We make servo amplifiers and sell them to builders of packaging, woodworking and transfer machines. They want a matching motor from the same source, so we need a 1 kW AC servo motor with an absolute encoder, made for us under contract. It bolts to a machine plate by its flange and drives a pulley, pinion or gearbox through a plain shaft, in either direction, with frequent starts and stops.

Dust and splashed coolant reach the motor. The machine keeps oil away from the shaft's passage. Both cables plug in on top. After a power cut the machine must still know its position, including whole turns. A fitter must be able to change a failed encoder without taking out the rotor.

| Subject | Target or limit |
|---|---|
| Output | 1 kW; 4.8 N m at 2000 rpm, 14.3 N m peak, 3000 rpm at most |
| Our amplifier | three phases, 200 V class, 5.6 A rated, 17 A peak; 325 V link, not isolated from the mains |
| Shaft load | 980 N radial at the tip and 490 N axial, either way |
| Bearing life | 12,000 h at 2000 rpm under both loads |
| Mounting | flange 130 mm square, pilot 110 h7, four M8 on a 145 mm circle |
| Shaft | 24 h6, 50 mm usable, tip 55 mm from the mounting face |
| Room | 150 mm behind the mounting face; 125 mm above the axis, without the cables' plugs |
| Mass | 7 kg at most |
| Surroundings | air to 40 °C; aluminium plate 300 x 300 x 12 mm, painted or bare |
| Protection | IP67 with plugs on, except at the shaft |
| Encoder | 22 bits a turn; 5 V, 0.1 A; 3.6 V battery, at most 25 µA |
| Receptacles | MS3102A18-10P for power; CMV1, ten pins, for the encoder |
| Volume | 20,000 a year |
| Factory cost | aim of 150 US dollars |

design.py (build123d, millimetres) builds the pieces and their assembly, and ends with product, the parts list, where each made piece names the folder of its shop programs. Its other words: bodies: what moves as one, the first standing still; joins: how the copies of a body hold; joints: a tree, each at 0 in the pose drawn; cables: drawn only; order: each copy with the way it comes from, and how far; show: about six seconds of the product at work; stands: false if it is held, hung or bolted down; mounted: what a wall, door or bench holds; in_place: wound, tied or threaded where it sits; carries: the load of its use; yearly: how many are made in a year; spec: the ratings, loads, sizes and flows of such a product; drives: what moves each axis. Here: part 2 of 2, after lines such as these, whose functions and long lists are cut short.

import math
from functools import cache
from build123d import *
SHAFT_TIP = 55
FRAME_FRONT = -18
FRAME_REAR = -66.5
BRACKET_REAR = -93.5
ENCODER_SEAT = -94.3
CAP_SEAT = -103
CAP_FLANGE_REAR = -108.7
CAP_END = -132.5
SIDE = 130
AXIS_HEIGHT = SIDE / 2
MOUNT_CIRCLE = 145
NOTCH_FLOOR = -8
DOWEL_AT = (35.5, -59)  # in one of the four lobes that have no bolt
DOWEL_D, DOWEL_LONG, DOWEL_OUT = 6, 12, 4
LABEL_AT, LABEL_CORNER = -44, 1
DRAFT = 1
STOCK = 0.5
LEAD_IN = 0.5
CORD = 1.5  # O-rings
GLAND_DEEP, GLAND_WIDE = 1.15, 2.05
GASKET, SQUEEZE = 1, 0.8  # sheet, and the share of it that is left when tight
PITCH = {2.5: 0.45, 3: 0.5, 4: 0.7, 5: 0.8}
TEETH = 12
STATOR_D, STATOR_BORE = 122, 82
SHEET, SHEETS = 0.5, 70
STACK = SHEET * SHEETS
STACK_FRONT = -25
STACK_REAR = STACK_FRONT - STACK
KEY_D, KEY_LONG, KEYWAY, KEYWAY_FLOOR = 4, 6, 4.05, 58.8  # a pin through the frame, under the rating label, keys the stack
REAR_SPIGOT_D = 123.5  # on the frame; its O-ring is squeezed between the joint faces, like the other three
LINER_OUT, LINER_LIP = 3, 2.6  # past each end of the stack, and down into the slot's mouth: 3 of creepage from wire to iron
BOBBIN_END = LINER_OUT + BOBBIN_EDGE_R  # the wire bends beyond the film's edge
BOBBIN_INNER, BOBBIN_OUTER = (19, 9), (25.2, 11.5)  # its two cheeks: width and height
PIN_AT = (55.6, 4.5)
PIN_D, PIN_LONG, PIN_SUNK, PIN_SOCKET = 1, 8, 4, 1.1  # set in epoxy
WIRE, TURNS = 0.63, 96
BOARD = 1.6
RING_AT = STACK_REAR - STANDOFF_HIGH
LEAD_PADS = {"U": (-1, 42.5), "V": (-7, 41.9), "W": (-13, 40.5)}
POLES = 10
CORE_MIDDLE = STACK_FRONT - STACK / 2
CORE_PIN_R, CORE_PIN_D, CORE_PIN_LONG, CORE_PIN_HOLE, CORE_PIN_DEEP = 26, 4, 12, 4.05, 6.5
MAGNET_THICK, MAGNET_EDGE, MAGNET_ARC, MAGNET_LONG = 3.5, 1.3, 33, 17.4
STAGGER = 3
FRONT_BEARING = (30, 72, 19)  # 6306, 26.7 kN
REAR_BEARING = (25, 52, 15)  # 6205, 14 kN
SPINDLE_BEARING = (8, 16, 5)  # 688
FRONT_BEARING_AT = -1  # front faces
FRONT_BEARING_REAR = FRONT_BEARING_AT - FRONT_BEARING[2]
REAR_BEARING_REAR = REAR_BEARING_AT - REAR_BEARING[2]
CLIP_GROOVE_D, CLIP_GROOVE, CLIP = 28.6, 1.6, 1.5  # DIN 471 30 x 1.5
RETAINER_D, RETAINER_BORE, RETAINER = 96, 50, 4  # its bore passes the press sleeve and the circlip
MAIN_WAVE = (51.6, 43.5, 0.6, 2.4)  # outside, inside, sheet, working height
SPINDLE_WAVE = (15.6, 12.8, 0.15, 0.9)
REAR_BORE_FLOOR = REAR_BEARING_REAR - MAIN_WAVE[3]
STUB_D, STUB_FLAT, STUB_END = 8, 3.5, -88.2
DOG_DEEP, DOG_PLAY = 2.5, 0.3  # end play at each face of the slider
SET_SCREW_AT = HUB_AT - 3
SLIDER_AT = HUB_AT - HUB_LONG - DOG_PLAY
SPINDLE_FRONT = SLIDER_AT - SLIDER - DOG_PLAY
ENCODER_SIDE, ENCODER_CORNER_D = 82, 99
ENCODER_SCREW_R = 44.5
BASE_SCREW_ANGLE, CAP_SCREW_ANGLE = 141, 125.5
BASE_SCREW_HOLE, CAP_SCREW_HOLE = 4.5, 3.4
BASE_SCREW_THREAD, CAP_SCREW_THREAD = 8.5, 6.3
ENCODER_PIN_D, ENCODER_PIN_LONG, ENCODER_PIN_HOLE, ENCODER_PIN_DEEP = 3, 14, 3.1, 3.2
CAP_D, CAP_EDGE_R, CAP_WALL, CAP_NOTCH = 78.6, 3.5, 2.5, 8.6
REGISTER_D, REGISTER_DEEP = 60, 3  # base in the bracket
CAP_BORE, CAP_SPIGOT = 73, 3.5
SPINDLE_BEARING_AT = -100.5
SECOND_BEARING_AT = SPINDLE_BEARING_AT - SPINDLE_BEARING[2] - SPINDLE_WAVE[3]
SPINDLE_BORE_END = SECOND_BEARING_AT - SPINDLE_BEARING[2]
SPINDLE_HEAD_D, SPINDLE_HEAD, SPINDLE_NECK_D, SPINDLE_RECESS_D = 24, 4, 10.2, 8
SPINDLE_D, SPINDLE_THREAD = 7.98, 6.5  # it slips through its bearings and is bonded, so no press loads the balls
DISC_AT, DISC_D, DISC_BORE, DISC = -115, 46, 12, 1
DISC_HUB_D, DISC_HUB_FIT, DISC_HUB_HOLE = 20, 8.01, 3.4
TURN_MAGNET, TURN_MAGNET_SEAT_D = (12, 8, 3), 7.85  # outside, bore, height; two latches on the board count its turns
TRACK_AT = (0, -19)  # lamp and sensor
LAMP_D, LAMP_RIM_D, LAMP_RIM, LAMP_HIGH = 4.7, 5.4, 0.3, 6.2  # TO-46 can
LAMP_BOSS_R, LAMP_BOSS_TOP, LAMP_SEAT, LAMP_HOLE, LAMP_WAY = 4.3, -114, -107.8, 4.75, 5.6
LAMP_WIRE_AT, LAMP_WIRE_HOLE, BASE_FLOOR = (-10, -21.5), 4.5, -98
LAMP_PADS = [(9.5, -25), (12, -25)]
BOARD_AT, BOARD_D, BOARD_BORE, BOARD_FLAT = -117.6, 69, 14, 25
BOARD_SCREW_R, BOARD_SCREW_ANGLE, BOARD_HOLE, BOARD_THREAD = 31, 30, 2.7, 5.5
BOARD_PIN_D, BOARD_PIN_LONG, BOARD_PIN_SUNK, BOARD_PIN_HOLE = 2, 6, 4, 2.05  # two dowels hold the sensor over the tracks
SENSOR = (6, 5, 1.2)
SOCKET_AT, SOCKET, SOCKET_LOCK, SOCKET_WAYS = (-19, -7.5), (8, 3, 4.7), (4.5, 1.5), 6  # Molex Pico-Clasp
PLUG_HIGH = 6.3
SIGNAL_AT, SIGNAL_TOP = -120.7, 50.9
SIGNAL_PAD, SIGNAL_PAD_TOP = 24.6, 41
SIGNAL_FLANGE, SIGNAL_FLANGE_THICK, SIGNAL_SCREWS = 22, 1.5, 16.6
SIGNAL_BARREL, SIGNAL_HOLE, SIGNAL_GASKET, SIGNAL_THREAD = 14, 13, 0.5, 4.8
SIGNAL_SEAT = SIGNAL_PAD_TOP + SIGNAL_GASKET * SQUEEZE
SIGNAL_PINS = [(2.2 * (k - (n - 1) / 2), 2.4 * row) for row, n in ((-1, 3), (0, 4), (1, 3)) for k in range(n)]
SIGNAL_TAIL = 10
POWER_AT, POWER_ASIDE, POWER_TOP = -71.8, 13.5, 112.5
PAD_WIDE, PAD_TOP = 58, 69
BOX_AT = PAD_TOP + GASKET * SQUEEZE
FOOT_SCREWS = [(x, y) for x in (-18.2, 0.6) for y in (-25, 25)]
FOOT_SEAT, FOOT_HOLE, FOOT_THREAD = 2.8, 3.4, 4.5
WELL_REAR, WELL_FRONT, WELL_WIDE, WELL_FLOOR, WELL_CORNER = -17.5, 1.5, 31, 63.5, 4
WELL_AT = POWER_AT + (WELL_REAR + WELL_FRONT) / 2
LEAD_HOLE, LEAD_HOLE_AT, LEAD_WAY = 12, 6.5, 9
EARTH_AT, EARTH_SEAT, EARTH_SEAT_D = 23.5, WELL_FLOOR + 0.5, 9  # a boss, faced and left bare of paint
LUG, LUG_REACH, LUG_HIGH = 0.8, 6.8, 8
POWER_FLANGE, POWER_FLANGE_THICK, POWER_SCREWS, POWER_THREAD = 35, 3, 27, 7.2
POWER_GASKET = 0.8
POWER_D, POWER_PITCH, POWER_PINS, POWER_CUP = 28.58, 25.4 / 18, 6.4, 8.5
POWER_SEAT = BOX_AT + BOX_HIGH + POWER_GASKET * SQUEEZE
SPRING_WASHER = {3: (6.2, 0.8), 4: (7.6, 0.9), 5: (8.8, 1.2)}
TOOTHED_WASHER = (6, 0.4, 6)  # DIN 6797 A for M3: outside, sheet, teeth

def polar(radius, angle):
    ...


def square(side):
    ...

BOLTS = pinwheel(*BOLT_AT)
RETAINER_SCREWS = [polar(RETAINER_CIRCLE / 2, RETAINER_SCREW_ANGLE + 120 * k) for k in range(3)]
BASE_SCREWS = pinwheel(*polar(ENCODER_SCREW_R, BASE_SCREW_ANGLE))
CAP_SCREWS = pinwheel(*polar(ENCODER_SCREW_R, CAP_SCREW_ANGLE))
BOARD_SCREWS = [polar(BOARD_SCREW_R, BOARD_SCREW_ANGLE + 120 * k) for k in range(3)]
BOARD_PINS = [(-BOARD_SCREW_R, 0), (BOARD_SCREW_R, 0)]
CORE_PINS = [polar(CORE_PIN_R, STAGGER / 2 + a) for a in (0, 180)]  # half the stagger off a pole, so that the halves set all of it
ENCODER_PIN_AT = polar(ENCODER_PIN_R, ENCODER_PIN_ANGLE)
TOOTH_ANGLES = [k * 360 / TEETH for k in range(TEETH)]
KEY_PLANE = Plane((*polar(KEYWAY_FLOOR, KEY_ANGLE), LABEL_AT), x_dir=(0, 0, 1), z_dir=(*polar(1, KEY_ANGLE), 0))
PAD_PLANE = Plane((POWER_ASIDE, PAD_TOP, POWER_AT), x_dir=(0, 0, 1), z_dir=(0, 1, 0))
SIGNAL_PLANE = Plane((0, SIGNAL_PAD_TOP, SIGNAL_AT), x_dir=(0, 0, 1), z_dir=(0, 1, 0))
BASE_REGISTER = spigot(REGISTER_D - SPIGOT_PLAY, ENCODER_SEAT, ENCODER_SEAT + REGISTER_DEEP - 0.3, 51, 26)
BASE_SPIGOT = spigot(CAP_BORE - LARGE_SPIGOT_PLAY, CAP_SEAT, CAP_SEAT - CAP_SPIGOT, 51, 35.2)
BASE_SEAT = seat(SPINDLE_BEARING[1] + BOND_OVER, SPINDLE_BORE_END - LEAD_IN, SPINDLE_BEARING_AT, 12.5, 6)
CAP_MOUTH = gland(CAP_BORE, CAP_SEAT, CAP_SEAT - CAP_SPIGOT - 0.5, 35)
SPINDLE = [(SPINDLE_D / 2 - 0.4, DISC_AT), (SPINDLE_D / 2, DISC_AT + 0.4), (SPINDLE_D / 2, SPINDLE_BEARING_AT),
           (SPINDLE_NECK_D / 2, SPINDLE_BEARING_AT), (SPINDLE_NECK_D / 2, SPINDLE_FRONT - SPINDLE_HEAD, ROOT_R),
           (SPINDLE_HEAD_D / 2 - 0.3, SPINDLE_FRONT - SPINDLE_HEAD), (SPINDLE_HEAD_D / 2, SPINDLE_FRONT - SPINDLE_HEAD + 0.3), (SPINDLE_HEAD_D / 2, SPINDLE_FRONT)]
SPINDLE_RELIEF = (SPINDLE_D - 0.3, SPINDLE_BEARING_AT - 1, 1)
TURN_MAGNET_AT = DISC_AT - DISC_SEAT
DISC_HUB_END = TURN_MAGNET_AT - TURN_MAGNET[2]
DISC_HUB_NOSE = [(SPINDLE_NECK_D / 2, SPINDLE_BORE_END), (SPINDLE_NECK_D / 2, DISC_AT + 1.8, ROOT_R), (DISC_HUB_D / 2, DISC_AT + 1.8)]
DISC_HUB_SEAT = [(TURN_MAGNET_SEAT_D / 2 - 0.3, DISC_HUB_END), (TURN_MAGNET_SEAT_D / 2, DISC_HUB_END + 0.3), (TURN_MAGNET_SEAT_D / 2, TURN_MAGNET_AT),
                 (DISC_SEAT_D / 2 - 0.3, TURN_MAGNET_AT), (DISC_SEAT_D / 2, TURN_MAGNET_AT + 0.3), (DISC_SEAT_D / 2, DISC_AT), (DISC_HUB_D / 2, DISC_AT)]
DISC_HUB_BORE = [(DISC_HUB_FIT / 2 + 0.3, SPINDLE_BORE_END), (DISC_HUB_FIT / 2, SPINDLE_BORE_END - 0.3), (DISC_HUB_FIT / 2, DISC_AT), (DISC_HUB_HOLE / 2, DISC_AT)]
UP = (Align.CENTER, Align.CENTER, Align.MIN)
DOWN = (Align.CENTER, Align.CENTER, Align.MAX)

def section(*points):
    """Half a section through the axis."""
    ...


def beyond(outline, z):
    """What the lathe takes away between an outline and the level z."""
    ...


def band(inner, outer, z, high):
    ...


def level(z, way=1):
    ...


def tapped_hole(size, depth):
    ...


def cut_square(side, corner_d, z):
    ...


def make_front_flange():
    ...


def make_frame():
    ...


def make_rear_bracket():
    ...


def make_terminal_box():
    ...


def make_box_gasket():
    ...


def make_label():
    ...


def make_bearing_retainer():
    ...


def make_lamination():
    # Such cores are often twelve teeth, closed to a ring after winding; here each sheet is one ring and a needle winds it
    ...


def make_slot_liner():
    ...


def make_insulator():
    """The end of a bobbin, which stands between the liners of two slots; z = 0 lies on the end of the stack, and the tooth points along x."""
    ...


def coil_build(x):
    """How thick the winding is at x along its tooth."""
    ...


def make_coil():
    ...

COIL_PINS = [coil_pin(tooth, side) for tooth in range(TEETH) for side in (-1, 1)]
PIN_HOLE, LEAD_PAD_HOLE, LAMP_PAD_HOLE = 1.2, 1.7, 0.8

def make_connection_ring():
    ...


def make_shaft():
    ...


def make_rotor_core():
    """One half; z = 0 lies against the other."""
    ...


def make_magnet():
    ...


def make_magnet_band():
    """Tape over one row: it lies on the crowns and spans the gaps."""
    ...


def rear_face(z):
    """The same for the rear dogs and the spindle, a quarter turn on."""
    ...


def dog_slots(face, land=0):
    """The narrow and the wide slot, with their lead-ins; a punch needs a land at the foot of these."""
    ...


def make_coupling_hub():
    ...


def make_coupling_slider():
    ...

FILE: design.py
# Encoder

@cache
def encoder_base_casting():
    face, back, floor = ENCODER_SEAT + STOCK, CAP_SEAT - STOCK, BASE_FLOOR
    nose, rim, hub_end = ENCODER_SEAT + REGISTER_DEEP + 0.2, CAP_SEAT - CAP_SPIGOT, SPINDLE_BORE_END - LEAD_IN - STOCK
    register, lip, bore = REGISTER_D / 2 + STOCK, CAP_BORE / 2 + STOCK, SPINDLE_BEARING[1] / 2 - STOCK
    with BuildPart() as base:
        extrude(cut_square(ENCODER_SIDE, ENCODER_CORNER_D, back), face - back, taper=1.5)
        revolve(band(0, 35, back, face - back), Axis.Z, mode=Mode.SUBTRACT)
        # register, floor, bearing hub and the spigot for the cap
        revolve(section((6.5, -98.3), (13.7, -98.3, 1), (14, face), (26.8, face), (27, nose), (register - 0.1, nose), (register, face), (lip, face), (lip, back),
                        (lip - 0.1, rim), (34, rim), (33.6, floor, 1.5), (17.4, floor, 1), (17, -102, 1), (11.8, -102, 1), (11.3, hub_end),
                        (bore + 0.2, hub_end), (bore - 0.3, SPINDLE_BEARING_AT - STOCK), (6.3, SPINDLE_BEARING_AT - STOCK)), Axis.Z)
        for places, top, r in ((BOARD_SCREWS + BOARD_PINS, BOARD_AT - STOCK, 3.1), ([TRACK_AT], LAMP_BOSS_TOP, LAMP_BOSS_R)):
            with Locations([(x, y, top) for x, y in places]):
                Cone(r, r + 0.55, floor + 0.5 - top, align=UP)
    return base.part


def make_encoder_base():
    with BuildPart() as base:
        add(encoder_base_casting())
        revolve(beyond(BASE_REGISTER, REAR_BORE_FLOOR), Axis.Z, mode=Mode.SUBTRACT)
        revolve(beyond(BASE_SPIGOT, CAP_END), Axis.Z, mode=Mode.SUBTRACT)
        revolve(beyond(BASE_SEAT, CAP_END), Axis.Z, mode=Mode.SUBTRACT)
        split(bisect_by=level(BOARD_AT), keep=Keep.TOP)
        with Locations((*TRACK_AT, LAMP_BOSS_TOP)):
            Hole(LAMP_HOLE / 2, LAMP_HIGH + 1)
        with Locations([(x, y, BOARD_AT) for x, y in BOARD_PINS]):
            Hole(BOARD_PIN_D / 2, BOARD_PIN_SUNK + 1)
        with Locations((*TRACK_AT, LAMP_SEAT)):
            Cylinder(LAMP_WAY / 2, 20, align=UP, mode=Mode.SUBTRACT)
        for places, d in ((BASE_SCREWS, BASE_SCREW_HOLE), ([LAMP_WIRE_AT], LAMP_WIRE_HOLE), ([ENCODER_PIN_AT], ENCODER_PIN_D)):
            with Locations(places):
                Hole(d / 2, -CAP_END)
        for places, z, size, depth in ((CAP_SCREWS, CAP_SEAT, 3, CAP_SCREW_THREAD), (BOARD_SCREWS, BOARD_AT, 2.5, BOARD_THREAD)):
            with Locations([Location((x, y, z), (180, 0, 0)) for x, y in places]):
                add(tapped_hole(size, depth), mode=Mode.SUBTRACT)
    return base.part


def signal_slide():
    """The lead that is cored for the receptacle's hole."""
    with BuildPart() as lead:
        with Locations(SIGNAL_PLANE.offset(2).location):
            Cone(SIGNAL_HOLE / 2 - 0.8, SIGNAL_HOLE / 2 - 0.3, 7.5, align=DOWN)
        fillet(lead.edges().sort_by(Axis.Y)[0], 0.8)
    return lead.part


@cache
def encoder_cap_casting():
    face, floor, r = CAP_SEAT + STOCK, CAP_END + CAP_WALL, CAP_D / 2
    with BuildPart() as room:
        revolve(section((0, face), (CAP_BORE / 2 - 0.35, face), (CAP_BORE / 2 - 1.2, floor, 1.5), (0, floor)), Axis.Z)
        with BuildSketch(Plane.YZ):  # metal under the receptacle's screws
            Polygon((34, CAP_FLANGE_REAR), (33.3, floor), (r, floor), (r, CAP_FLANGE_REAR), align=None)
        extrude(amount=r, both=True, mode=Mode.SUBTRACT)
    with BuildPart() as cap:
        extrude(-cut_square(ENCODER_SIDE, ENCODER_CORNER_D, face).face(), face - CAP_FLANGE_REAR, taper=1.5)
        with BuildSketch(level(CAP_FLANGE_REAR)) as notches:  # the base's screws stay free
            with PolarLocations(ENCODER_SCREW_R + CAP_NOTCH / 2, 4, BASE_SCREW_ANGLE):
                SlotOverall(2 * CAP_NOTCH, CAP_NOTCH)
        extrude(amount=face - CAP_FLANGE_REAR, taper=3, mode=Mode.SUBTRACT)
        revolve(section((0, CAP_FLANGE_REAR), (r + 0.8, CAP_FLANGE_REAR), (r, CAP_FLANGE_REAR - 0.8), (r - 0.6, CAP_END, CAP_EDGE_R), (0, CAP_END)), Axis.Z)
        with BuildSketch(level(face)) as pad:
            with Locations((0, SIGNAL_PAD_TOP + 0.9)):
                Rectangle(SIGNAL_PAD + 0.6, 10, align=(Align.CENTER, Align.MAX))
        extrude(-pad.sketch.face(), face - CAP_END - 0.3, taper=DRAFT)
        add(room.part, mode=Mode.SUBTRACT)
        add(signal_slide(), mode=Mode.SUBTRACT)
    return cap.part


def make_encoder_cap():
    with BuildPart() as cap:
        add(encoder_cap_casting())
        revolve(beyond([(ENCODER_CORNER_D / 2 + 2, CAP_SEAT), *CAP_MOUTH], ENCODER_SEAT), Axis.Z, mode=Mode.SUBTRACT)
        split(bisect_by=SIGNAL_PLANE, keep=Keep.BOTTOM)
        with Locations(CAP_SCREWS):
            Hole(CAP_SCREW_HOLE / 2, -CAP_END)
        with Locations((*ENCODER_PIN_AT, CAP_SEAT)):
            Hole(ENCODER_PIN_HOLE / 2, ENCODER_PIN_DEEP)
        with Locations(SIGNAL_PLANE.location):
            Hole(SIGNAL_HOLE / 2, 10)
            with Locations(square(SIGNAL_SCREWS)):
                add(tapped_hole(2.5, SIGNAL_THREAD), mode=Mode.SUBTRACT)
    return cap.part


def make_encoder_spindle():
    d, z, wide = SPINDLE_RELIEF
    with BuildPart() as spindle:
        revolve(section((0, DISC_AT), *SPINDLE, (0, SPINDLE_FRONT)), Axis.Z)
        revolve(band(d / 2, d / 2 + 0.5, z, wide), Axis.Z, mode=Mode.SUBTRACT)
        with Locations((0, 0, SPINDLE_FRONT)):
            Hole(SPINDLE_RECESS_D / 2, DOG_DEEP)
        add(dog_slots(rear_face(SPINDLE_FRONT)), mode=Mode.SUBTRACT)
        with Locations(Location((0, 0, DISC_AT), (180, 0, 0))):
            add(tapped_hole(3, SPINDLE_THREAD), mode=Mode.SUBTRACT)
    return spindle.part


def make_disc_hub():
    with BuildPart() as hub:
        revolve(section(*DISC_HUB_NOSE, *DISC_HUB_SEAT[::-1], (DISC_HUB_HOLE / 2, DISC_HUB_END), *DISC_HUB_BORE[::-1]), Axis.Z)
    return hub.part


def make_code_disc():
    with BuildPart() as disc:
        revolve(band(DISC_BORE / 2, DISC_D / 2, DISC_AT - DISC, DISC), Axis.Z)
    return disc.part


def make_turn_magnet():
    outside, bore, high = TURN_MAGNET
    with BuildPart() as magnet:
        revolve(band(bore / 2, outside / 2, 0, high), Axis.Z)
        fillet(magnet.edges().filter_by(GeomType.CIRCLE), 0.2)
    return magnet.part


def make_encoder_board():
    with BuildPart() as board:
        with BuildSketch():
            Circle(BOARD_D / 2)
            with Locations((0, BOARD_FLAT)):
                Rectangle(BOARD_D, BOARD_D, align=(Align.CENTER, Align.MIN), mode=Mode.SUBTRACT)
            for places, d in (([(0, 0)], BOARD_BORE), (BOARD_SCREWS, BOARD_HOLE), (BOARD_PINS, BOARD_PIN_HOLE), (LAMP_PADS, LAMP_PAD_HOLE)):
                with Locations(places):
                    Circle(d / 2, mode=Mode.SUBTRACT)
        extrude(amount=BOARD)
    return board.part


# Bought parts

GRIP = 0.03  # of contacts and inserts in their connectors
SOCKET_HEADS = {3: (5.5, 2.5), 4: (7, 3), 5: (8.5, 4)}  # head and key
PAN_HEADS = {2.5: (5, 2.1), 3: (5.6, 2.4), 4: (8, 3.1)}  # head and its height


def shank(size, long, washer):
    """Half the section from the tip up to the head, with the captive spring washer if there is one."""
    d, thick = SPRING_WASHER[size] if washer else (0, 0)
    tip = [(0, thick - long), (size * 0.38, thick - long), (size / 2, thick - long + size * 0.12), (size / 2, 0)]
    return tip + [(d / 2, 0), (d / 2, thick - 0.15), (d / 2 - 0.6, thick - 0.15), (d / 2 - 0.6, thick)] * washer, thick


def make_socket_screw(size, long, washer=False):
    (head, key), (points, z) = SOCKET_HEADS[size], shank(size, long, washer)
    with BuildPart() as screw:
        revolve(section(*points, (head / 2, z), (head / 2, z + 0.9 * size), (head / 2 - 0.08 * size, z + size), (0, z + size)), Axis.Z)
        with BuildSketch(level(z + size)):
            RegularPolygon(key / 2, 6, major_radius=False)
        extrude(amount=-0.55 * size, mode=Mode.SUBTRACT)
    return screw.part


def make_pan_screw(size, long, washer=False):
    (head, high), (points, z) = PAN_HEADS[size], shank(size, long, washer)
    with BuildPart() as screw:
        revolve(section(*points, (head / 2, z), (head / 2, z + 0.7 * high, 0.35 * high), (0.28 * head, z + high), (0, z + high)), Axis.Z)
        with BuildSketch(level(z + high)):
            Rectangle(0.5 * head, 0.12 * head)
            Rectangle(0.12 * head, 0.5 * head)
        extrude(amount=-0.55 * high, mode=Mode.SUBTRACT)
    return screw.part


def make_bonding_screw():
    """M3x10 with a captive toothed washer."""
    d, thick, teeth = TOOTHED_WASHER
    with BuildPart() as screw:
        with BuildSketch():
            Circle(d / 2)
            with PolarLocations(d / 2, teeth):
                Rectangle(1.6, 1.4, mode=Mode.SUBTRACT)
        extrude(amount=thick)
        with Locations((0, 0, thick)):
            add(make_socket_screw(3, 10))
    return screw.part


def make_countersunk_screw():
    """M4x12."""
    with BuildPart() as screw:
        revolve(section((0, -12), (1.6, -12), (2, -11.6), (2, -2.48), (4.48, 0), (0, 0)), Axis.Z)
        with BuildSketch():
            RegularPolygon(1.25, 6, major_radius=False)
        extrude(amount=-1.8, mode=Mode.SUBTRACT)
    return screw.part


def make_set_screw():
    with BuildPart() as screw:
        revolve(section((0, -4), (1.14, -4), (1.5, -3.64), (1.5, 0), (0, 0)), Axis.Z)
        with BuildSketch():
            RegularPolygon(0.75, 6, major_radius=False)
        extrude(amount=-1.5, mode=Mode.SUBTRACT)
    return screw.part


def make_pin(d, long):
    with BuildPart() as pin:
        Cylinder(d / 2, long, align=UP)
        chamfer(pin.edges().filter_by(GeomType.CIRCLE), 0.1 * d)
    return pin.part


def make_bearing_ring(size, outer):
    bore, outside, wide = size
    parting, ball = bore / 2 + 0.16 * (outside - bore), 0.14 * (outside - bore)
    low, high = (parting + 0.05, outside / 2) if outer else (bore / 2, parting)
    with BuildPart() as ring:
        with BuildSketch(Plane.XZ) as half:
            with Locations((low, 0)):
                Rectangle(high - low, wide, align=Align.MIN)
            chamfer(half.vertices().group_by(Axis.X)[-1 if outer else 0], 0.3)
            with Locations(((bore + outside) / 4, wide / 2)):
                Circle(ball - 0.05 * outer, mode=Mode.ADD if outer else Mode.SUBTRACT)
        revolve(axis=Axis.Z)
    return ring.part


def make_wave_washer(outside, inside, sheet, high):
    """Drawn a tenth higher than its room, into the ring that it presses."""
    wave = (1.1 * high - sheet) / 2
    rims = [Edge.make_spline([(*polar(d / 2, a), wave + wave * math.cos(math.radians(3 * a))) for a in range(0, 360, 10)], periodic=True) for d in (inside, outside)]
    with BuildPart() as washer:
        extrude(Face.make_surface_from_curves(*rims), amount=sheet, dir=(0, 0, 1))
    return washer.part


def make_circlip():
    inner, lug, back, gap, wide, eye = CLIP_GROOVE_D / 2, 5, 3.5, 4.2, 4, 2
    across = (gap + wide) / 2
    with BuildPart() as ring:
        with BuildSketch() as flat:
            with Locations((0, 0.2 * back)):
                Circle(inner + 0.8 * back)
            with Locations((-across, -0.6 * inner), (across, -0.6 * inner)):
                Rectangle(wide, inner + lug, align=(Align.CENTER, Align.MAX))
            Circle(inner + lug, mode=Mode.INTERSECT)
            Circle(inner, mode=Mode.SUBTRACT)
            Rectangle(gap, inner + 2 * lug, align=(Align.CENTER, Align.MAX), mode=Mode.SUBTRACT)
            fillet(flat.vertices(), 0.15 * back)
            with Locations([(x, -math.sqrt((inner + lug - eye) ** 2 - across**2)) for x in (-across, across)]):
                Circle(eye / 2, mode=Mode.SUBTRACT)
        extrude(amount=CLIP)
    return ring.part


def make_o_ring(bore):
    with BuildPart() as ring:
        Torus((bore + CORD) / 2, CORD / 2)
    return ring.part


def make_square_flange(side, thick, screws, screw_hole, bore):
    """The flange of a receptacle, or the gasket that is sold for it."""
    with BuildPart() as plate:
        with BuildSketch():
            RectangleRounded(side, side, (side - screws) * 0.4)
            with Locations(square(screws)):
                Circle(screw_hole / 2, mode=Mode.SUBTRACT)
            Circle(bore / 2, mode=Mode.SUBTRACT)
        extrude(amount=thick)
    return plate.part


def make_power_receptacle():
    # The insert that insulates the pins is drawn as one with the shell
    top, r, insert = POWER_TOP - POWER_SEAT, POWER_D / 2, 7
    root = r - 0.6 * POWER_PITCH
    crests = [POWER_FLANGE_THICK + 1.6 + k * POWER_PITCH for k in range(11)]
    thread = [p for z in crests for p in ((root, z - 0.45 * POWER_PITCH), (r, z - 0.08), (r, z + 0.08), (root, z + 0.45 * POWER_PITCH))]
    with BuildPart() as shell:
        add(make_square_flange(POWER_FLANGE, POWER_FLANGE_THICK, POWER_SCREWS, 3.2, 20))
        revolve(section((0, -5), (13, -5), (13, 0), (root, 0), *thread, (root, top - 0.4), (root - 0.4, top), (12.2, top), (12.2, insert), (0, insert)), Axis.Z)
        with Locations((12, 0, insert)):  # key
            Box(2, 1.6, top - insert - 1, align=UP)
        with Locations(square(POWER_PINS)):
            Hole(1.6 - GRIP / 2, insert + 1)
    return shell.part


def make_power_contact():
    """A size 12 pin with its solder cup."""
    tip = POWER_TOP - POWER_SEAT - 1.2
    with BuildPart() as pin:
        revolve(section((0, -5.5), (1.15, -5.5), (1.15, -POWER_CUP), (1.6, -POWER_CUP), (1.6, 7), (1.2, 7), (1.2, tip, 1.1), (0, tip)), Axis.Z)
    return pin.part


def make_signal_receptacle():
    top, r = SIGNAL_TOP - SIGNAL_SEAT, SIGNAL_BARREL / 2
    with BuildPart() as shell:
        add(make_square_flange(SIGNAL_FLANGE, SIGNAL_FLANGE_THICK, SIGNAL_SCREWS, 2.7, 12))
        revolve(section((5.4, -7.5), (6.3, -7.5), (6.3, 0), (r + 0.4, 0), (r + 0.4, 2.6), (r, 3), (r, top - 0.4), (r - 0.4, top), (5.9, top), (5.9, 2.5), (5.4, 2.5)), Axis.Z)
        with PolarLocations(r, 3, -35):  # catches for the one-touch plug
            with Locations((0, 0, top - 4.2)):
                Box(1.6, 3.4, 2.6, align=UP)
    return shell.part


def make_signal_insert():
    with BuildPart() as insert:
        revolve(band(0, 5.4 + GRIP / 2, -7.5, 10), Axis.Z)
        with Locations(SIGNAL_PINS):
            Hole(0.45 - GRIP / 2, 8)
    return insert.part


def make_earth_lug():
    """A ring terminal whose barrel stands upright."""
    with BuildPart() as lug:
        with BuildSketch():
            Circle(4)
            with Locations((0, -LUG_REACH / 2)):
                Rectangle(3.4, LUG_REACH)
            Circle(2.15, mode=Mode.SUBTRACT)
        extrude(amount=LUG)
        with Locations((0, -LUG_REACH)):
            Cylinder(1.8, LUG_HIGH, align=UP)
        with Locations((0, -LUG_REACH, LUG_HIGH)):
            Hole(1.15, 5)
    return lug.part


def make_lamp():
    with BuildPart() as lamp:
        with BuildSketch(Plane.XZ):
            with BuildLine():
                can = Polyline((0, LAMP_HIGH), (0, 0), (LAMP_RIM_D / 2, 0), (LAMP_RIM_D / 2, LAMP_RIM), (LAMP_D / 2, LAMP_RIM), (LAMP_D / 2, LAMP_HIGH - 1.5), (2.1, LAMP_HIGH - 1.5))
                TangentArc(can @ 0, can @ 1, tangent=(1, 0))  # lens
            make_face()
        revolve(axis=Axis.Z)
        with Locations((-1.25, 0), (1.25, 0)):
            Box(0.5, 0.5, 4, align=DOWN)
    return lamp.part


def make_grommet(hole, bore):
    r, lip = hole / 2 + 0.05, hole / 2 + 0.75
    with BuildPart() as grommet:
        revolve(section((bore / 2, -0.8, 0.3), (lip, -0.8), (lip, 0), (r, 0), (r, 3.9), (r - 0.3, 4.2), (bore / 2, 4.2)), Axis.Z)
    return grommet.part


def make_sensor():
    with BuildPart() as chip:
        Box(*SENSOR, align=DOWN)
    return chip.part

def make_harness_socket():
    long, wide, high = SOCKET
    with BuildPart() as socket:
        Box(long, wide, high, align=UP)
        with Locations((0, (wide + SOCKET_LOCK[1]) / 2)):  # housing of the lock
            Box(*SOCKET_LOCK, high, align=UP)
        with Locations((0, 0, 1.2)):
            Box(long - 1, wide - 0.9, high, align=UP, mode=Mode.SUBTRACT)
        with Locations((0, wide / 2, 1.2)):  # keyway
            Box(2.1, 2, high, align=UP, mode=Mode.SUBTRACT)
    return socket.part


def make_harness_plug():
    long, wide, high = SOCKET
    with BuildPart() as plug:
        with Locations((0, 0, 1.2)):
            Box(long - 1 + GRIP, wide - 0.9 + GRIP, high - 1.2, align=UP)
        with Locations((0, wide / 2 - 0.5, 1.2)):
            Box(2, 1, high - 1.2, align=UP)
        with Locations((0, 0, high)):
            Box(long - 1, wide, PLUG_HIGH - high, align=UP)
    return plug.part


# Places

MOTOR = Plane((0, 0, AXIS_HEIGHT), x_dir=(0, 1, 0), z_dir=(1, 0, 0)).location


def ahead(z, at=(0, 0), turn=0):
    """On the motor, with the piece's z toward the shaft's tip."""
    return MOTOR * Location((*at, z), (0, 0, turn))


def astern(z, at=(0, 0)):
    """On the motor, with the piece's z toward the encoder."""
    return MOTOR * Location((*at, z), (0, 180, 0))


def on_pad(y, at=(0, 0)):
    return MOTOR * PAD_PLANE.location * Pos(*at, y - PAD_TOP)


def on_cap(y, at=(0, 0)):
    return MOTOR * SIGNAL_PLANE.location * Pos(*at, y - SIGNAL_PAD_TOP)


MAGNET_ANGLES = [[k * 360 / POLES + row * STAGGER for k in range(POLES)] for row in (0, 1)]
EARTH_PLACE, LEAD_PLACE = [(WELL_AT - POWER_AT, x - POWER_ASIDE) for x in (EARTH_AT, LEAD_HOLE_AT)]

if __name__ == "__main__":
    lamination, insulator, coil, magnet = make_lamination(), make_insulator(), make_coil(), make_magnet()
    coil_pin_part, dowel, power_contact = make_pin(PIN_D, PIN_LONG), make_pin(DOWEL_D, DOWEL_LONG), make_power_contact()
    rotor_core, core_pin = make_rotor_core(), make_pin(CORE_PIN_D, CORE_PIN_LONG)
    signal_contact, magnet_band = make_pin(0.9, SIGNAL_TAIL + 8), make_magnet_band()
    front_bolt, rear_bolt = make_socket_screw(5, 25, True), make_socket_screw(5, 40, True)
    liner, label, board_pin = make_slot_liner(), make_label(), make_pin(BOARD_PIN_D, BOARD_PIN_LONG)
    retainer_screw, base_screw = make_countersunk_screw(), make_socket_screw(4, 16)
    box_screw, receptacle_screw = make_socket_screw(3, 8, True), make_bonding_screw()
    cap_screw, small_screw = make_pan_screw(3, 12, True), make_pan_screw(2.5, 6)
    spindle_inner, spindle_outer = make_bearing_ring(SPINDLE_BEARING, False), make_bearing_ring(SPINDLE_BEARING, True)
    spindle_bearings = [ahead(z - SPINDLE_BEARING[2]) for z in (SPINDLE_BEARING_AT, SECOND_BEARING_AT)]
    assembly = Compound(children=[
        MOTOR * make_frame(),  # Frame-1
        MOTOR * make_front_flange(),  # Front flange-1
        MOTOR * make_rear_bracket(),  # Rear bracket-1
        *[ahead(NOTCH_FLOOR, at) * front_bolt for at in BOLTS],  # Front bolt
        *[astern(BRACKET_REAR, at) * rear_bolt for at in BOLTS],  # Rear bolt
        *[ahead(z, DOWEL_AT) * dowel for z in (FRAME_FRONT + DOWEL_OUT - DOWEL_LONG, FRAME_REAR - DOWEL_OUT)],  # Dowel
        ahead(FRAME_FRONT - GLAND_DEEP / 2) * make_o_ring(STATOR_D),  # Front O-ring-1
        ahead(FRAME_REAR - GLAND_DEEP / 2) * make_o_ring(REAR_SPIGOT_D),  # Rear O-ring-1
        *[Location((LABEL_AT, side * SIDE / 2, AXIS_HEIGHT), (-90 * side, 0, 0)) * label for side in (-1, 1)],  # Label
        MOTOR * KEY_PLANE.location * make_pin(KEY_D, KEY_LONG),  # Stator key pin-1
        *[ahead(STACK_FRONT - (k + 1) * SHEET) * lamination for k in range(SHEETS)],  # Lamination
        *[ahead(STACK_FRONT + LINER_OUT, turn=a) * liner for a in TOOTH_ANGLES],  # Slot liner
        *[ahead(STACK_FRONT, turn=a) * insulator for a in TOOTH_ANGLES],  # Insulator
        *[ahead(STACK_REAR, turn=a) * Rot(180, 0, 0) * insulator for a in TOOTH_ANGLES],  # Insulator
        *[ahead(STACK_FRONT - STACK / 2, turn=a) * coil for a in TOOTH_ANGLES],  # Coil
        *[astern(STACK_REAR - BOBBIN_OUTER[1] + PIN_SUNK, at) * coil_pin_part for at in COIL_PINS],  # Coil pin
        astern(RING_AT) * make_connection_ring(),  # Connection ring-1
        MOTOR * make_shaft(),  # Shaft-1
        ahead(CORE_MIDDLE) * rotor_core,  # Rotor core-1
        ahead(CORE_MIDDLE, turn=STAGGER) * Rot(180, 0, 0) * rotor_core,  # Rotor core-2
        *[ahead(CORE_MIDDLE - CORE_PIN_LONG / 2, at) * core_pin for at in CORE_PINS],  # Core pin
        *[ahead(z, turn=a) * magnet for z, row in zip((STACK_FRONT, STACK_REAR + MAGNET_LONG), MAGNET_ANGLES) for a in row],  # Magnet
        *[ahead(STACK_FRONT - row * STACK / 2, turn=row * STAGGER) * magnet_band for row in (0, 1)],  # Magnet band
        ahead(FRONT_BEARING_REAR) * make_bearing_ring(FRONT_BEARING, False),  # Front bearing inner-1
        ahead(FRONT_BEARING_REAR) * make_bearing_ring(FRONT_BEARING, True),  # Front bearing outer-1
        ahead(FRONT_BEARING_AT) * make_circlip(),  # Circlip-1
        ahead(FRONT_BEARING_AT) * make_bearing_retainer(),  # Bearing retainer-1
        *[ahead(FRONT_BEARING_AT + RETAINER, at) * retainer_screw for at in RETAINER_SCREWS],  # Retainer screw
        ahead(REAR_BEARING_REAR) * make_bearing_ring(REAR_BEARING, False),  # Rear bearing inner-1
        ahead(REAR_BEARING_REAR) * make_bearing_ring(REAR_BEARING, True),  # Rear bearing outer-1
        ahead(REAR_BORE_FLOOR) * make_wave_washer(*MAIN_WAVE),  # Wave washer-1
        MOTOR * make_coupling_hub(),  # Coupling hub-1
        MOTOR * Location((0, STUB_FLAT + 4, SET_SCREW_AT), (-90, 0, 0)) * make_set_screw(),  # Set screw-1
        ahead(SLIDER_AT) * make_coupling_slider(),  # Coupling slider-1
        MOTOR * make_encoder_base(),  # Encoder base-1
        *[astern(CAP_SEAT, at) * base_screw for at in BASE_SCREWS],  # Base screw
        ahead((ENCODER_SEAT + CAP_SEAT - ENCODER_PIN_LONG) / 2, ENCODER_PIN_AT) * make_pin(ENCODER_PIN_D, ENCODER_PIN_LONG),  # Encoder dowel-1
        ahead(ENCODER_SEAT + GLAND_DEEP / 2) * make_o_ring(REGISTER_D),  # Base O-ring-1
        MOTOR * make_encoder_spindle(),  # Encoder spindle-1
        *[place * spindle_inner for place in spindle_bearings],  # Spindle bearing inner
        *[place * spindle_outer for place in spindle_bearings],  # Spindle bearing outer
        ahead(SECOND_BEARING_AT) * make_wave_washer(*SPINDLE_WAVE),  # Spindle wave washer-1
        MOTOR * make_disc_hub(),  # Disc hub-1
        MOTOR * make_code_disc(),  # Code disc-1
        astern(TURN_MAGNET_AT) * make_turn_magnet(),  # Turn magnet-1
        astern(DISC_HUB_END) * make_pan_screw(3, 10),  # Disc screw-1
        astern(LAMP_SEAT + LAMP_RIM, TRACK_AT) * make_lamp(),  # Lamp-1
        ahead(BASE_FLOOR, LAMP_WIRE_AT) * make_grommet(LAMP_WIRE_HOLE, LAMP_WIRE_HOLE - 1),  # Wire grommet-1
        *[astern(BOARD_AT + BOARD_PIN_SUNK, at) * board_pin for at in BOARD_PINS],  # Board dowel
        astern(BOARD_AT) * make_encoder_board(),  # Encoder board-1
        astern(BOARD_AT, TRACK_AT) * make_sensor(),  # Optical sensor-1
        astern(BOARD_AT - BOARD) * Pos(SOCKET_AT) * make_harness_socket(),  # Harness socket-1
        astern(BOARD_AT - BOARD) * Pos(SOCKET_AT) * make_harness_plug(),  # Harness plug-1
        *[astern(BOARD_AT - BOARD, at) * small_screw for at in BOARD_SCREWS],  # Board screw
        MOTOR * make_encoder_cap(),  # Encoder cap-1
        ahead(CAP_SEAT - GLAND_DEEP / 2) * make_o_ring(CAP_BORE),  # Cap O-ring-1
        *[astern(CAP_FLANGE_REAR, at) * cap_screw for at in CAP_SCREWS],  # Cap screw
        on_cap(SIGNAL_SEAT - SIGNAL_GASKET * (1 + SQUEEZE) / 2) * make_square_flange(SIGNAL_FLANGE, SIGNAL_GASKET, SIGNAL_SCREWS, 2.7, SIGNAL_HOLE),  # Signal gasket-1
        on_cap(SIGNAL_SEAT) * make_signal_receptacle(),  # Signal receptacle-1
        on_cap(SIGNAL_SEAT) * make_signal_insert(),  # Signal insert-1
        *[on_cap(SIGNAL_SEAT - SIGNAL_TAIL, at) * signal_contact for at in SIGNAL_PINS],  # Signal contact
        *[on_cap(SIGNAL_SEAT + SIGNAL_FLANGE_THICK, at) * small_screw for at in square(SIGNAL_SCREWS)],  # Signal screw
        on_pad(WELL_FLOOR, LEAD_PLACE) * Rot(180, 0, 0) * make_grommet(LEAD_HOLE, LEAD_WAY),  # Lead grommet-1
        on_pad(EARTH_SEAT, EARTH_PLACE) * make_earth_lug(),  # Earth lug-1
        on_pad(EARTH_SEAT + LUG, EARTH_PLACE) * make_socket_screw(4, 8, True),  # Earth screw-1
        on_pad(BOX_AT - GASKET * (1 + SQUEEZE) / 2) * make_box_gasket(),  # Box gasket-1
        on_pad(BOX_AT) * make_terminal_box(),  # Terminal box-1
        *[on_pad(BOX_AT + FOOT_SEAT, at) * box_screw for at in FOOT_SCREWS],  # Box screw
        on_pad(POWER_SEAT - POWER_GASKET * (1 + SQUEEZE) / 2) * make_square_flange(POWER_FLANGE, POWER_GASKET, POWER_SCREWS, 3.2, POWER_D),  # Power gasket-1
        on_pad(POWER_SEAT) * make_power_receptacle(),  # Power receptacle-1
        *[on_pad(POWER_SEAT, at) * power_contact for at in square(POWER_PINS)],  # Power contact
        *[on_pad(POWER_SEAT + POWER_FLANGE_THICK, at) * receptacle_screw for at in square(POWER_SCREWS)],  # Power screw
    ])


def copies(name, last, first=1):
    return [f"{name}-{k}" for k in range(first, last + 1)]


def made(folder, material, finish):
    return {"folder": folder, "material": material, "finish": finish}


def bought(name, material, finish, grams, **more):
    return {"bought": name, "material": material, "finish": finish, "grams": grams, **more}


def screw_thread(size, long, washer=None):
    return [{"male": True, "d": size, "pitch": PITCH[size], "from": [0, 0, 0], "to": [0, 0, (washer or SPRING_WASHER[size])[1] - long]}]


def put(names, way, travel):
    return {"put": [names] if isinstance(names, str) else names, "from": way, "travel": travel}


def stop(place, way):
    """A point of a cable and its heading, both given on a placed piece."""
    return ["housing", [round(v, 2) for v in place.position], [round(v, 3) for v in (place * Pos(way)).position - place.position]]


def wire(d, finish, *points):
    return {"d": d, "finish": finish, "through": list(points)}


FRONT, REAR, ABOVE = [1, 0, 0], [-1, 0, 0], [0, 0, 1]
BLACK, CAP_BLACK = "#25292d paint", "#2a2d30 paint"
POWER_UNIT = "power receptacle MS3102A18-10P, 4 pins, 500 V 23 A"
SIGNAL_UNIT = "encoder receptacle CMV1-R10P, 10 pins, 3 A"
FRONT_UNIT = "sealed deep-groove ball bearing 6306, 30 x 72 x 19"

COIL_ENDS = [wire(WIRE, "copper",
                  stop(ahead(STACK_REAR - BOBBIN_END - coil_build(48), turn=a) * Pos(48, side * PIN_AT[1]), (1, 0, -0.9)),
                  stop(ahead(RING_AT + 0.6, turn=a) * Pos(52, side * PIN_AT[1]), (1, 0, 0)),
                  stop(ahead(RING_AT + 0.6, turn=a) * Pos(PIN_AT[0] - PIN_D / 2, side * PIN_AT[1]), (1, 0, 0)))
             for a in TOOTH_ANGLES for side in (-1, 1)]
# Insert 18-10, seen on the pins: A, B, C and D run clockwise, with the key between D and A
CUP_D, CUP_C, CUP_B, CUP_A = [stop(on_pad(POWER_SEAT - POWER_CUP + 0.5, at), (0, 0, 1)) for at in square(POWER_PINS)]
# The leads lie in loops: enough slack to solder them with the receptacle lifted out, and to reach the plug with the cap off
PHASE_LEADS = [wire(2.1, colour + " plastic",
                    stop(astern(RING_AT - BOARD) * Pos(LEAD_PADS[phase]), (0, 0, 1)),
                    stop(ahead(WELL_AT - 1 - 2.2 * k, (-8, 37)), (-1, 0, 0)),
                    stop(ahead(WELL_AT - 2.2 * k, (-16.5, 45)), (0, 1, 0)),
                    stop(ahead(WELL_AT + 1.2 - 2.2 * k, (-6, 53)), (1, 0, 0)),
                    *[stop(ahead(WELL_AT + 2.2 - 2.2 * k, (LEAD_HOLE_AT + x, y)), (0, 1, 0)) for y in (WELL_FLOOR - 3, WELL_FLOOR + 1)], cup)
               for k, (phase, colour, x, cup) in enumerate((("U", "red", 1.6, CUP_A), ("V", "white", -1.6, CUP_B), ("W", "blue", 0.5, CUP_C)))]
EARTH_LEAD = wire(2.1, "green plastic", stop(on_pad(EARTH_SEAT + LUG_HIGH - 0.5, EARTH_PLACE) * Pos(0, -LUG_REACH), (0, 0, 1)),
                  *[stop(on_pad(BOX_AT + high, at), way) for high, at, way in ((9.5, (-5, 9.5), (1, 1, 0)), (8, (4, 12), (1, -0.3, 0)),
                                                                             (5, (10, 5), (-0.3, -1, -0.2)))], CUP_D)
HARNESS_LOOP = (-5, -13.5)
# Insert CMV1-R10P, numbered row by row: its pin and the wire's colour for each way of the board's socket
HARNESS_WAYS = {"5 V": (8, "red"), "0 V": (5, "black"), "battery": (4, "orange"), "MR": (1, "blue"), "MRR": (2, "white"), "shield": (10, "grey")}
HARNESS = [wire(0.8, colour + " plastic",
                stop(astern(BOARD_AT - BOARD - PLUG_HIGH) * Pos(SOCKET_AT) * Pos(x, 0), (0, 0, 1)),
                *[stop(astern(BOARD_AT - BOARD - PLUG_HIGH - 3.3) * Pos(HARNESS_LOOP) * Rot(0, 0, a) * Pos(SOCKET_AT[0] + x - HARNESS_LOOP[0], 0), (0, -1, 0)) for a in (-10, 90, 180)],
                stop(on_cap(BOARD_FLAT, SIGNAL_PINS[pin - 1]) * Pos(-2, 0), (0.25, 0, 1)),
                stop(on_cap(SIGNAL_SEAT - SIGNAL_TAIL, SIGNAL_PINS[pin - 1]), (0, 0, 1)))
           for x, (pin, colour) in zip([k - (SOCKET_WAYS - 1) / 2 for k in range(SOCKET_WAYS)], HARNESS_WAYS.values())]
LAMP_WIRES = [wire(0.8, colour + " plastic",
                   stop(astern(LAMP_SEAT + LAMP_RIM + 4, TRACK_AT) * Pos(side * 1.25, 0), (0, 0, -1)),
                   stop(ahead(-95.4, TRACK_AT) * Pos(-side * 0.6, 0), (0, 0, 1)),
                   stop(ahead(-92, ((TRACK_AT[0] + LAMP_WIRE_AT[0]) / 2 - side, (TRACK_AT[1] + LAMP_WIRE_AT[1]) / 2 + side * 0.3)), (LAMP_WIRE_AT[0], LAMP_WIRE_AT[1] - TRACK_AT[1], 0)),
                   stop(ahead(-95.4, LAMP_WIRE_AT) * Pos(-side * 0.6, 0), (0, 0, -1)),
                   stop(astern(BOARD_AT) * Pos(pad), (0, 0, 1)))
              for side, colour, pad in zip((-1, 1), ("red", "black"), LAMP_PADS)]

product = {
    "name": "AC servo motor, 1 kW, 130 mm flange",
    "yearly": 20000,
    "pieces": {
        "Frame": made("frame", "aluminium 6063-T6", BLACK),
        "Front flange": made("front_flange", "aluminium A380", BLACK),
        "Rear bracket": made("rear_bracket", "aluminium A380", BLACK),
        "Terminal box": made("terminal_box", "aluminium A380", BLACK),
        "Box gasket": made("box_gasket", "rubber NBR", "black rubber"),
        "Label": made("label", "PET", "#d9dcdc plastic"),
        "Bearing retainer": made("bearing_retainer", "steel C45", "zinc steel"),
        "Lamination": made("lamination", "electrical steel M400-50A", "grey steel"),
        "Slot liner": made("slot_liner", "PET", "ivory plastic"),
        "Insulator": made("insulator", "PBT-GF30 V0", "#e6dcbc plastic"),
        "Connection ring": made("connection_ring", "FR4", "green plastic"),
        "Shaft": made("shaft", "steel C45", "bright steel"),
        "Rotor core": made("rotor_core", "sintered steel", "steel"),
        "Coupling hub": made("coupling_hub", "sintered steel", "steel"),
        "Coupling slider": made("coupling_slider", "PPS-GF40", "black plastic"),  # greased; the grade also has PTFE in it
        "Encoder base": made("encoder_base", "aluminium A380", BLACK),
        "Encoder cap": made("encoder_cap", "aluminium A380", CAP_BLACK),
        "Encoder spindle": made("encoder_spindle", "stainless steel 303", "stainless steel"),
        "Disc hub": made("disc_hub", "aluminium 6061-T6", "aluminium"),
        "Encoder board": made("encoder_board", "FR4", "green plastic"),
        "Coil": bought(f"enamelled copper winding wire {WIRE} mm, class F, {TURNS} turns, 0.66 ohm", "copper", "copper", 33),
        "Coil pin": bought("tinned brass terminal pin 1 x 8", "brass", "tin", 0.05),
        "Magnet": bought("neodymium arc magnet N42UH, R36.5 x 33 degrees x 17.4, crowned", "neodymium", "nickel", 7.9),
        "Magnet band": bought("resin-impregnated glass-fibre banding tape", "glass fibre", "#d8d2a0 plastic", 2.5),
        "Front bearing inner": bought(FRONT_UNIT, "bearing steel 100Cr6", "bright steel", 95),
        "Front bearing outer": bought(FRONT_UNIT, "bearing steel 100Cr6", "bright steel", 250),
        "Rear bearing inner": {"bought": "BEARING 6205"},
        "Rear bearing outer": {"bought": "BEARING 6205"},
        "Spindle bearing inner": {"bought": "BEARING 688"},
        "Spindle bearing outer": {"bought": "BEARING 688"},
        "Circlip": bought("shaft circlip DIN 471 30 x 1.5, groove 28.6 x 1.6", "spring steel", "blackened spring steel", 3.2),
        "Wave washer": bought("wave spring washer for bearing 6205, 51.6 x 43.5 x 0.6, free height 4.8, 100 N at 2.4", "spring steel", "bright steel", 2.8, flexible=True),
        "Spindle wave washer": bought("wave spring washer for bearing 688, 15.6 x 12.8 x 0.15, free height 1.4, 7 N at 0.9", "spring steel", "bright steel", 0.1, flexible=True),
        "Front O-ring": {"bought": f"ORING {STATOR_D}x{CORD}", "material": "rubber NBR"},
        "Rear O-ring": {"bought": f"ORING {REAR_SPIGOT_D}x{CORD}", "material": "rubber NBR"},
        "Base O-ring": {"bought": f"ORING {REGISTER_D}x{CORD}", "material": "rubber NBR"},
        "Cap O-ring": {"bought": f"ORING {CAP_BORE}x{CORD}", "material": "rubber NBR"},
        # Screws that have no spring washer go in with thread lock; it is listed as a join only in the rotor and the retainer
        "Front bolt": bought("socket cap screw M5x25 with captive spring washer", "steel", BLACK, 5.9, threads=screw_thread(5, 25)),
        "Rear bolt": bought("socket cap screw M5x40 with captive spring washer", "steel", "#33373a paint", 8.2, threads=screw_thread(5, 40)),
        "Cap screw": bought("pan head screw M3x12 with captive spring washer", "steel", "nickel", 1.1, threads=screw_thread(3, 12)),
        "Dowel": {"bought": f"ISO2338 {DOWEL_D}x{DOWEL_LONG}"},
        "Stator key pin": {"bought": f"ISO2338 {KEY_D}x{KEY_LONG}"},
        "Core pin": {"bought": f"ISO2338 {CORE_PIN_D}x{CORE_PIN_LONG}"},
        "Encoder dowel": {"bought": f"ISO2338 {ENCODER_PIN_D}x{ENCODER_PIN_LONG}"},
        "Board dowel": {"bought": f"ISO2338 {BOARD_PIN_D}x{BOARD_PIN_LONG}"},
        "Retainer screw": {"bought": "ISO10642 M4x12", "finish": "zinc steel"},
        "Base screw": {"bought": "ISO4762 M4x16", "finish": "nickel"},
        "Box screw": bought("socket cap screw M3x8 with captive spring washer", "steel", BLACK, 0.9, threads=screw_thread(3, 8)),
        "Power screw": bought("socket cap screw M3x10 with captive toothed washer", "steel", BLACK, 1, threads=screw_thread(3, 10, TOOTHED_WASHER)),
        "Earth screw": bought("socket cap screw M4x8 with captive spring washer", "steel", "nickel", 1.9, threads=screw_thread(4, 8)),
        "Set screw": {"bought": "ISO4026 M3x4"},
        "Disc screw": {"bought": "ISO7045 M3x10"},
        "Board screw": {"bought": "ISO7045 M2.5x6"},
        "Signal screw": {"bought": "ISO7045 M2.5x6", "finish": "nickel"},
        "Code disc": bought("glass code disc 46 x 12 x 1, absolute, 2048-line and centring tracks in chrome on the sensor's side", "glass", "clear", 3.9),
        "Lamp": bought("collimated encoder LED in a TO-46 can with lens, 850 nm, beam 4 mm within 1.5 degrees, 1.5 V 20 mA, for 125 C", "steel", "nickel", 0.35),
        "Turn magnet": bought("ring magnet 12 x 8 x 3, magnetised across, neodymium N42SH for 150 C", "neodymium", "nickel", 1.4),
        "Wire grommet": bought("push-in cable grommet for a hole of 4.5", "silicone", "white rubber", 0.05),
        "Lead grommet": bought("push-in cable grommet for a hole of 12", "silicone", "white rubber", 0.3),
        "Optical sensor": bought("phased-array optical encoder sensor chip with its own reticle and lamp control, 22 bits absolute, 3.3 V, for 125 C", "epoxy", "black plastic", 0.1),
        "Harness socket": bought("board socket Molex 501331-0607, 6 ways, keyed, for 105 C", "PA6", "ivory plastic", 0.15),
        "Harness plug": bought("harness plug Molex 501330-0600, 6 ways, keyed, for 105 C", "PBT", "white plastic", 0.1),
        "Signal receptacle": bought(SIGNAL_UNIT, "zinc", "nickel", 10),
        "Signal insert": bought(SIGNAL_UNIT, "PBT", "black plastic", 1.3),
        "Signal contact": bought(SIGNAL_UNIT, "brass", "gold", 0.09),
        "Signal gasket": bought("flange gasket for CMV1 receptacle", "rubber NBR", "black rubber", 0.2),
        "Power receptacle": bought(POWER_UNIT, "aluminium", BLACK, 27),
        "Power contact": bought(POWER_UNIT, "brass", "silver", 1.3),
        "Power gasket": bought("flange gasket for size 18 receptacle", "rubber NBR", "black rubber", 0.7),
        "Earth lug": bought("angled ring terminal 1.25 mm2, M4", "copper, tinned", "tin", 0.8),
    },
    # The coupling's slider turns with the rotor; that it also slides a few hundredths is left out
    "bodies": {
        "housing": ["Frame-1"],
        "rotor": ["Shaft-1", *copies("Rotor core", 2), *copies("Core pin", 2), *copies("Magnet", 2 * POLES), *copies("Magnet band", 2),
                  "Front bearing inner-1", "Rear bearing inner-1", "Circlip-1", "Turn magnet-1",
                  "Coupling hub-1", "Set screw-1", "Coupling slider-1", "Encoder spindle-1", *copies("Spindle bearing inner", 2), "Disc hub-1", "Code disc-1", "Disc screw-1"],
    },
    "joins": [
        *[[f"Lamination-{k}", f"Lamination-{k + 1}", "weld"] for k in range(1, SHEETS)],
        *[[sheet, "Frame-1", "press"] for sheet in copies("Lamination", SHEETS)],  # shrunk on hot
        ["Stator key pin-1", "Frame-1", "press"],  # with retaining compound, which seals it
        *[[film, "Lamination-1", "glue"] for film in copies("Slot liner", TEETH)],  # by the winding's varnish
        *[[f"Coil-{k}", f"Insulator-{k + end}", "tie"] for k in range(1, TEETH + 1) for end in (0, TEETH)],
        *[[f"Coil pin-{k + 1}", f"Insulator-{TEETH + k // 2 + 1}", "glue"] for k in range(2 * TEETH)],
        *[[pin, "Connection ring-1", "solder"] for pin in copies("Coil pin", 2 * TEETH)],
        *[[pin, "Frame-1", "press"] for pin in copies("Dowel", 2)],  # m6 in a reamed hole, shut in by the casting
        *[[f"Magnet-{k + 1}", f"Rotor core-{k // POLES + 1}", "glue"] for k in range(2 * POLES)],
        *[[f"Magnet band-{row + 1}", f"Magnet-{row * POLES + 1}", "glue"] for row in (0, 1)],
        *[[half, "Shaft-1", "press"] for half in copies("Rotor core", 2)],  # shrunk on hot
        *[[pin, "Rotor core-1", "glue"] for pin in copies("Core pin", 2)],  # retaining compound
        ["Front bearing inner-1", "Shaft-1", "press"],
        ["Rear bearing inner-1", "Shaft-1", "press"],
        ["Circlip-1", "Shaft-1", "snap"],
        ["Set screw-1", "Coupling hub-1", "glue"],  # thread lock
        *[[screw, "Front flange-1", "glue"] for screw in copies("Retainer screw", 3)],  # thread lock
        *[[pin, "Encoder base-1", "press"] for pin in ("Encoder dowel-1", *copies("Board dowel", 2))],
        *[[ring, "Encoder spindle-1", "glue"] for ring in copies("Spindle bearing inner", 2)],  # cures under the wave washer's preload, between the neck and the hub
        *[[ring, "Encoder base-1", "glue"] for ring in copies("Spindle bearing outer", 2)],  # cures under the same preload, so that the spindle can't rock
        ["Code disc-1", "Disc hub-1", "glue"],  # cured by ultraviolet light once it runs true
        ["Turn magnet-1", "Disc hub-1", "glue"],
        ["Disc hub-1", "Encoder spindle-1", "glue"],  # retaining compound keeps the disc's angle in both directions
        ["Disc screw-1", "Encoder spindle-1", "glue"],  # thread lock
        ["Wire grommet-1", "Encoder base-1", "press"],
        ["Lead grommet-1", "Rear bracket-1", "press"],
        ["Lamp-1", "Encoder base-1", "glue"],
        ["Optical sensor-1", "Encoder board-1", "solder"],
        ["Harness socket-1", "Encoder board-1", "solder"],
        ["Harness plug-1", "Harness socket-1", "press"],  # a push fit that a hand undoes; its latch is left out
        ["Signal insert-1", "Signal receptacle-1", "press"],
        *[[pin, "Signal insert-1", "press"] for pin in copies("Signal contact", len(SIGNAL_PINS))],
        *[[pin, "Power receptacle-1", "press"] for pin in copies("Power contact", 4)],
        ["Box gasket-1", "Rear bracket-1", "glue"],  # self-adhesive
        *[[label, "Frame-1", "glue"] for label in copies("Label", 2)],
    ],
    "joints": [{"name": "shaft", "type": "hinge", "on": "housing", "moves": "rotor", "at": [0, 0, AXIS_HEIGHT], "axis": FRONT}],
    # Two teeth in series and two paths a phase: 4.8 N m within 5.6 A and 14.3 N m within 17 A, with the magnets warm
    "drives": [{"joint": "shaft", "by": ["Coil-1", "Magnet-1"], "rated": 4.8, "peak": 14.3, "speed": 3000 * 6, "brake": False}],
    # Power: three phases from the amplifier, 129 V, 5.6 A rated and 17 A peak, on pins A, B and C; leads of 1.25 mm2 to the connection ring, which stars the coils.
    # Earth: pin D, lead of 1.25 mm2, lug and screw of its own in the rear bracket. The receptacle's shell is bonded by the toothed washers of its four screws,
    # which bite into its metal before the body is painted, their bare threads in the box, and the box's bare toes on the bracket's pad.
    # Encoder: 5 V 0.1 A from the amplifier, 0 V, the RS-485 pair and the shield, through the harness to the encoder board.
    # Battery: 3.6 V 15 uA from the amplifier, only while the 5 V is off; it feeds the controller and the two magnetic latches that count the turns.
    # Lamp: up to 12 mA, which the sensor regulates, from the encoder board on two wires. There is no brake or fan.
    # Fuse, overload cut-out and stop circuit are in the amplifier. It does not isolate: winding, ring and leads are insulated from earth for its link of 325 V.
    "cables": [*PHASE_LEADS, EARTH_LEAD, *COIL_ENDS, *HARNESS, *LAMP_WIRES],
    # The wound stator is also varnished, the rotor magnetised and balanced, and the encoder taught its zero once it is on
    "order": [
        {"group": "stator", "steps": [
            {"put": ["Lamination-1"]},
            *[put(sheet, REAR, 5) for sheet in copies("Lamination", SHEETS, 2)],
            put(copies("Slot liner", TEETH), FRONT, 45),
            put(copies("Insulator", TEETH), FRONT, 25),
            put(copies("Insulator", 2 * TEETH, TEETH + 1), REAR, 25),
            put(copies("Coil pin", 2 * TEETH), REAR, 10),
            {"put": copies("Coil", TEETH), "in_place": "wound"},
            put("Connection ring-1", REAR, 10)]},
        {"group": "flange", "steps": [
            {"put": ["Front flange-1"]},
            put(["Front bearing inner-1", "Front bearing outer-1"], FRONT, 30),
            put("Bearing retainer-1", FRONT, 10),
            put(copies("Retainer screw", 3), FRONT, 15),
            put("Front O-ring-1", REAR, 10)]},
        {"group": "rotor", "steps": [
            {"put": ["Shaft-1"]},
            put("Rotor core-1", REAR, 70),
            put(copies("Core pin", 2), REAR, 10),
            put("Rotor core-2", REAR, 50),
            # The magnets, not yet magnetised, go square onto their glue between the ribs, and are held until it has set
            *[put(f"Magnet-{row * POLES + k}", [0, *(round(v, 4) for v in polar(1, a))], 10) for row in (1, 0) for k, a in enumerate(MAGNET_ANGLES[row], 1)],
            *[{"put": [tape], "in_place": "wound"} for tape in copies("Magnet band", 2)],
            put(["Rear bearing inner-1", "Rear bearing outer-1"], REAR, 25),
            put("Coupling hub-1", REAR, 10),
            put("Set screw-1", ABOVE, 10),
            put("@flange", FRONT, 85),  # pressed on by a sleeve on the inner ring
            put("Circlip-1", FRONT, 65)]},
        {"group": "bracket", "steps": [{"put": ["Rear bracket-1"]}, put("Lead grommet-1", ABOVE, 12), put("Wave washer-1", FRONT, 30)]},
        {"group": "board", "steps": [{"put": ["Encoder board-1"]}, put("Optical sensor-1", FRONT, 5), put("Harness socket-1", REAR, 5)]},
        {"group": "encoder", "steps": [
            {"put": ["Encoder base-1"]},
            put(["Encoder dowel-1", *copies("Board dowel", 2)], REAR, 30),
            put("Wire grommet-1", REAR, 25),
            put("Lamp-1", FRONT, 25),
            put(["Spindle bearing inner-1", "Spindle bearing outer-1"], REAR, 20),
            put("Spindle wave washer-1", REAR, 20),
            put(["Spindle bearing inner-2", "Spindle bearing outer-2"], REAR, 15),
            put("Encoder spindle-1", FRONT, 30),
            put("Disc hub-1", REAR, 10),
            put("Disc screw-1", REAR, 15),
            # The spindle turns under a camera while the disc is nudged on its wet glue, until its centring track runs true within 0.005: 1 minute of arc
            put("Code disc-1", REAR, 10),
            put("Turn magnet-1", REAR, 10),
            put("@board", REAR, 10),
            put(copies("Board screw", 3), REAR, 10),
            put("Base O-ring-1", FRONT, 6),
            put("Cap O-ring-1", REAR, 25)]},
        {"group": "cap", "steps": [
            {"put": ["Encoder cap-1"]},
            put("Signal gasket-1", ABOVE, 5),
            put(["Signal receptacle-1", "Signal insert-1", *copies("Signal contact", len(SIGNAL_PINS))], ABOVE, 15),
            put(copies("Signal screw", 4), ABOVE, 12)]},
        {"put": ["Frame-1"]},
        put("@stator", FRONT, 65),  # with its keyway under the pin's hole, which puts the leads at the top
        put("Stator key pin-1", [0, -1, 0], 10),
        put("Dowel-1", FRONT, 10),
        put("Dowel-2", REAR, 15),
        put("@rotor", FRONT, 90),
        put(copies("Front bolt", 4), FRONT, 35),
        put("Rear O-ring-1", REAR, 30),
        put("@bracket", REAR, 35),
        put(copies("Rear bolt", 4), REAR, 45),
        put("Earth lug-1", ABOVE, 12),
        put("Earth screw-1", ABOVE, 20),
        put("Box gasket-1", ABOVE, 5),
        put("Terminal box-1", ABOVE, 10),
        put(copies("Box screw", 4), ABOVE, 12),
        put("Power gasket-1", ABOVE, 5),
        put(["Power receptacle-1", *copies("Power contact", 4)], ABOVE, 15),
        put(copies("Power screw", 4), ABOVE, 30),
        put("Coupling slider-1", REAR, 12),
        put("@encoder", REAR, 15),
        put(copies("Base screw", 4), REAR, 35),
        put("Harness plug-1", REAR, 8),
        put("@cap", REAR, 30),
        put(copies("Cap screw", 4), REAR, 35),
        put("Label-1", [0, -1, 0], 5),
        put("Label-2", [0, 1, 0], 5),
    ],
    "show": [{"move": {"shaft": 180}, "seconds": 1}, {"move": {"shaft": 360}, "seconds": 1}, {"move": {"shaft": 0}, "seconds": 1},
             {"move": {"shaft": 1800}, "seconds": 3, "steady": True}],
    "carries": [{"on": ["Shaft-1"], "newtons": 980}],
    "stands": False,
    "mounted": ["Front flange-1"],
    "spec": {
        "size": [SHAFT_TIP - CAP_END, SIDE, AXIS_HEIGHT + POWER_TOP], "grams": 6200,
        "mates": [["Front flange-1", f"PCD {MOUNT_CIRCLE}"]],
        "volts": 200, "watts": 1000, "ip": 67,  # with its plugs on, and but for the shaft's passage
        "loads": [{"on": "Shaft-1", "newtons": 980, "way": [0, 0, -1], "at": [SHAFT_TIP, 0, AXIS_HEIGHT]},
                  {"on": "Shaft-1", "newtons": 490, "way": REAR, "at": [SHAFT_TIP, 0, AXIS_HEIGHT]},
                  {"joint": "shaft", "newton_metres": 14.3}],
    },
}
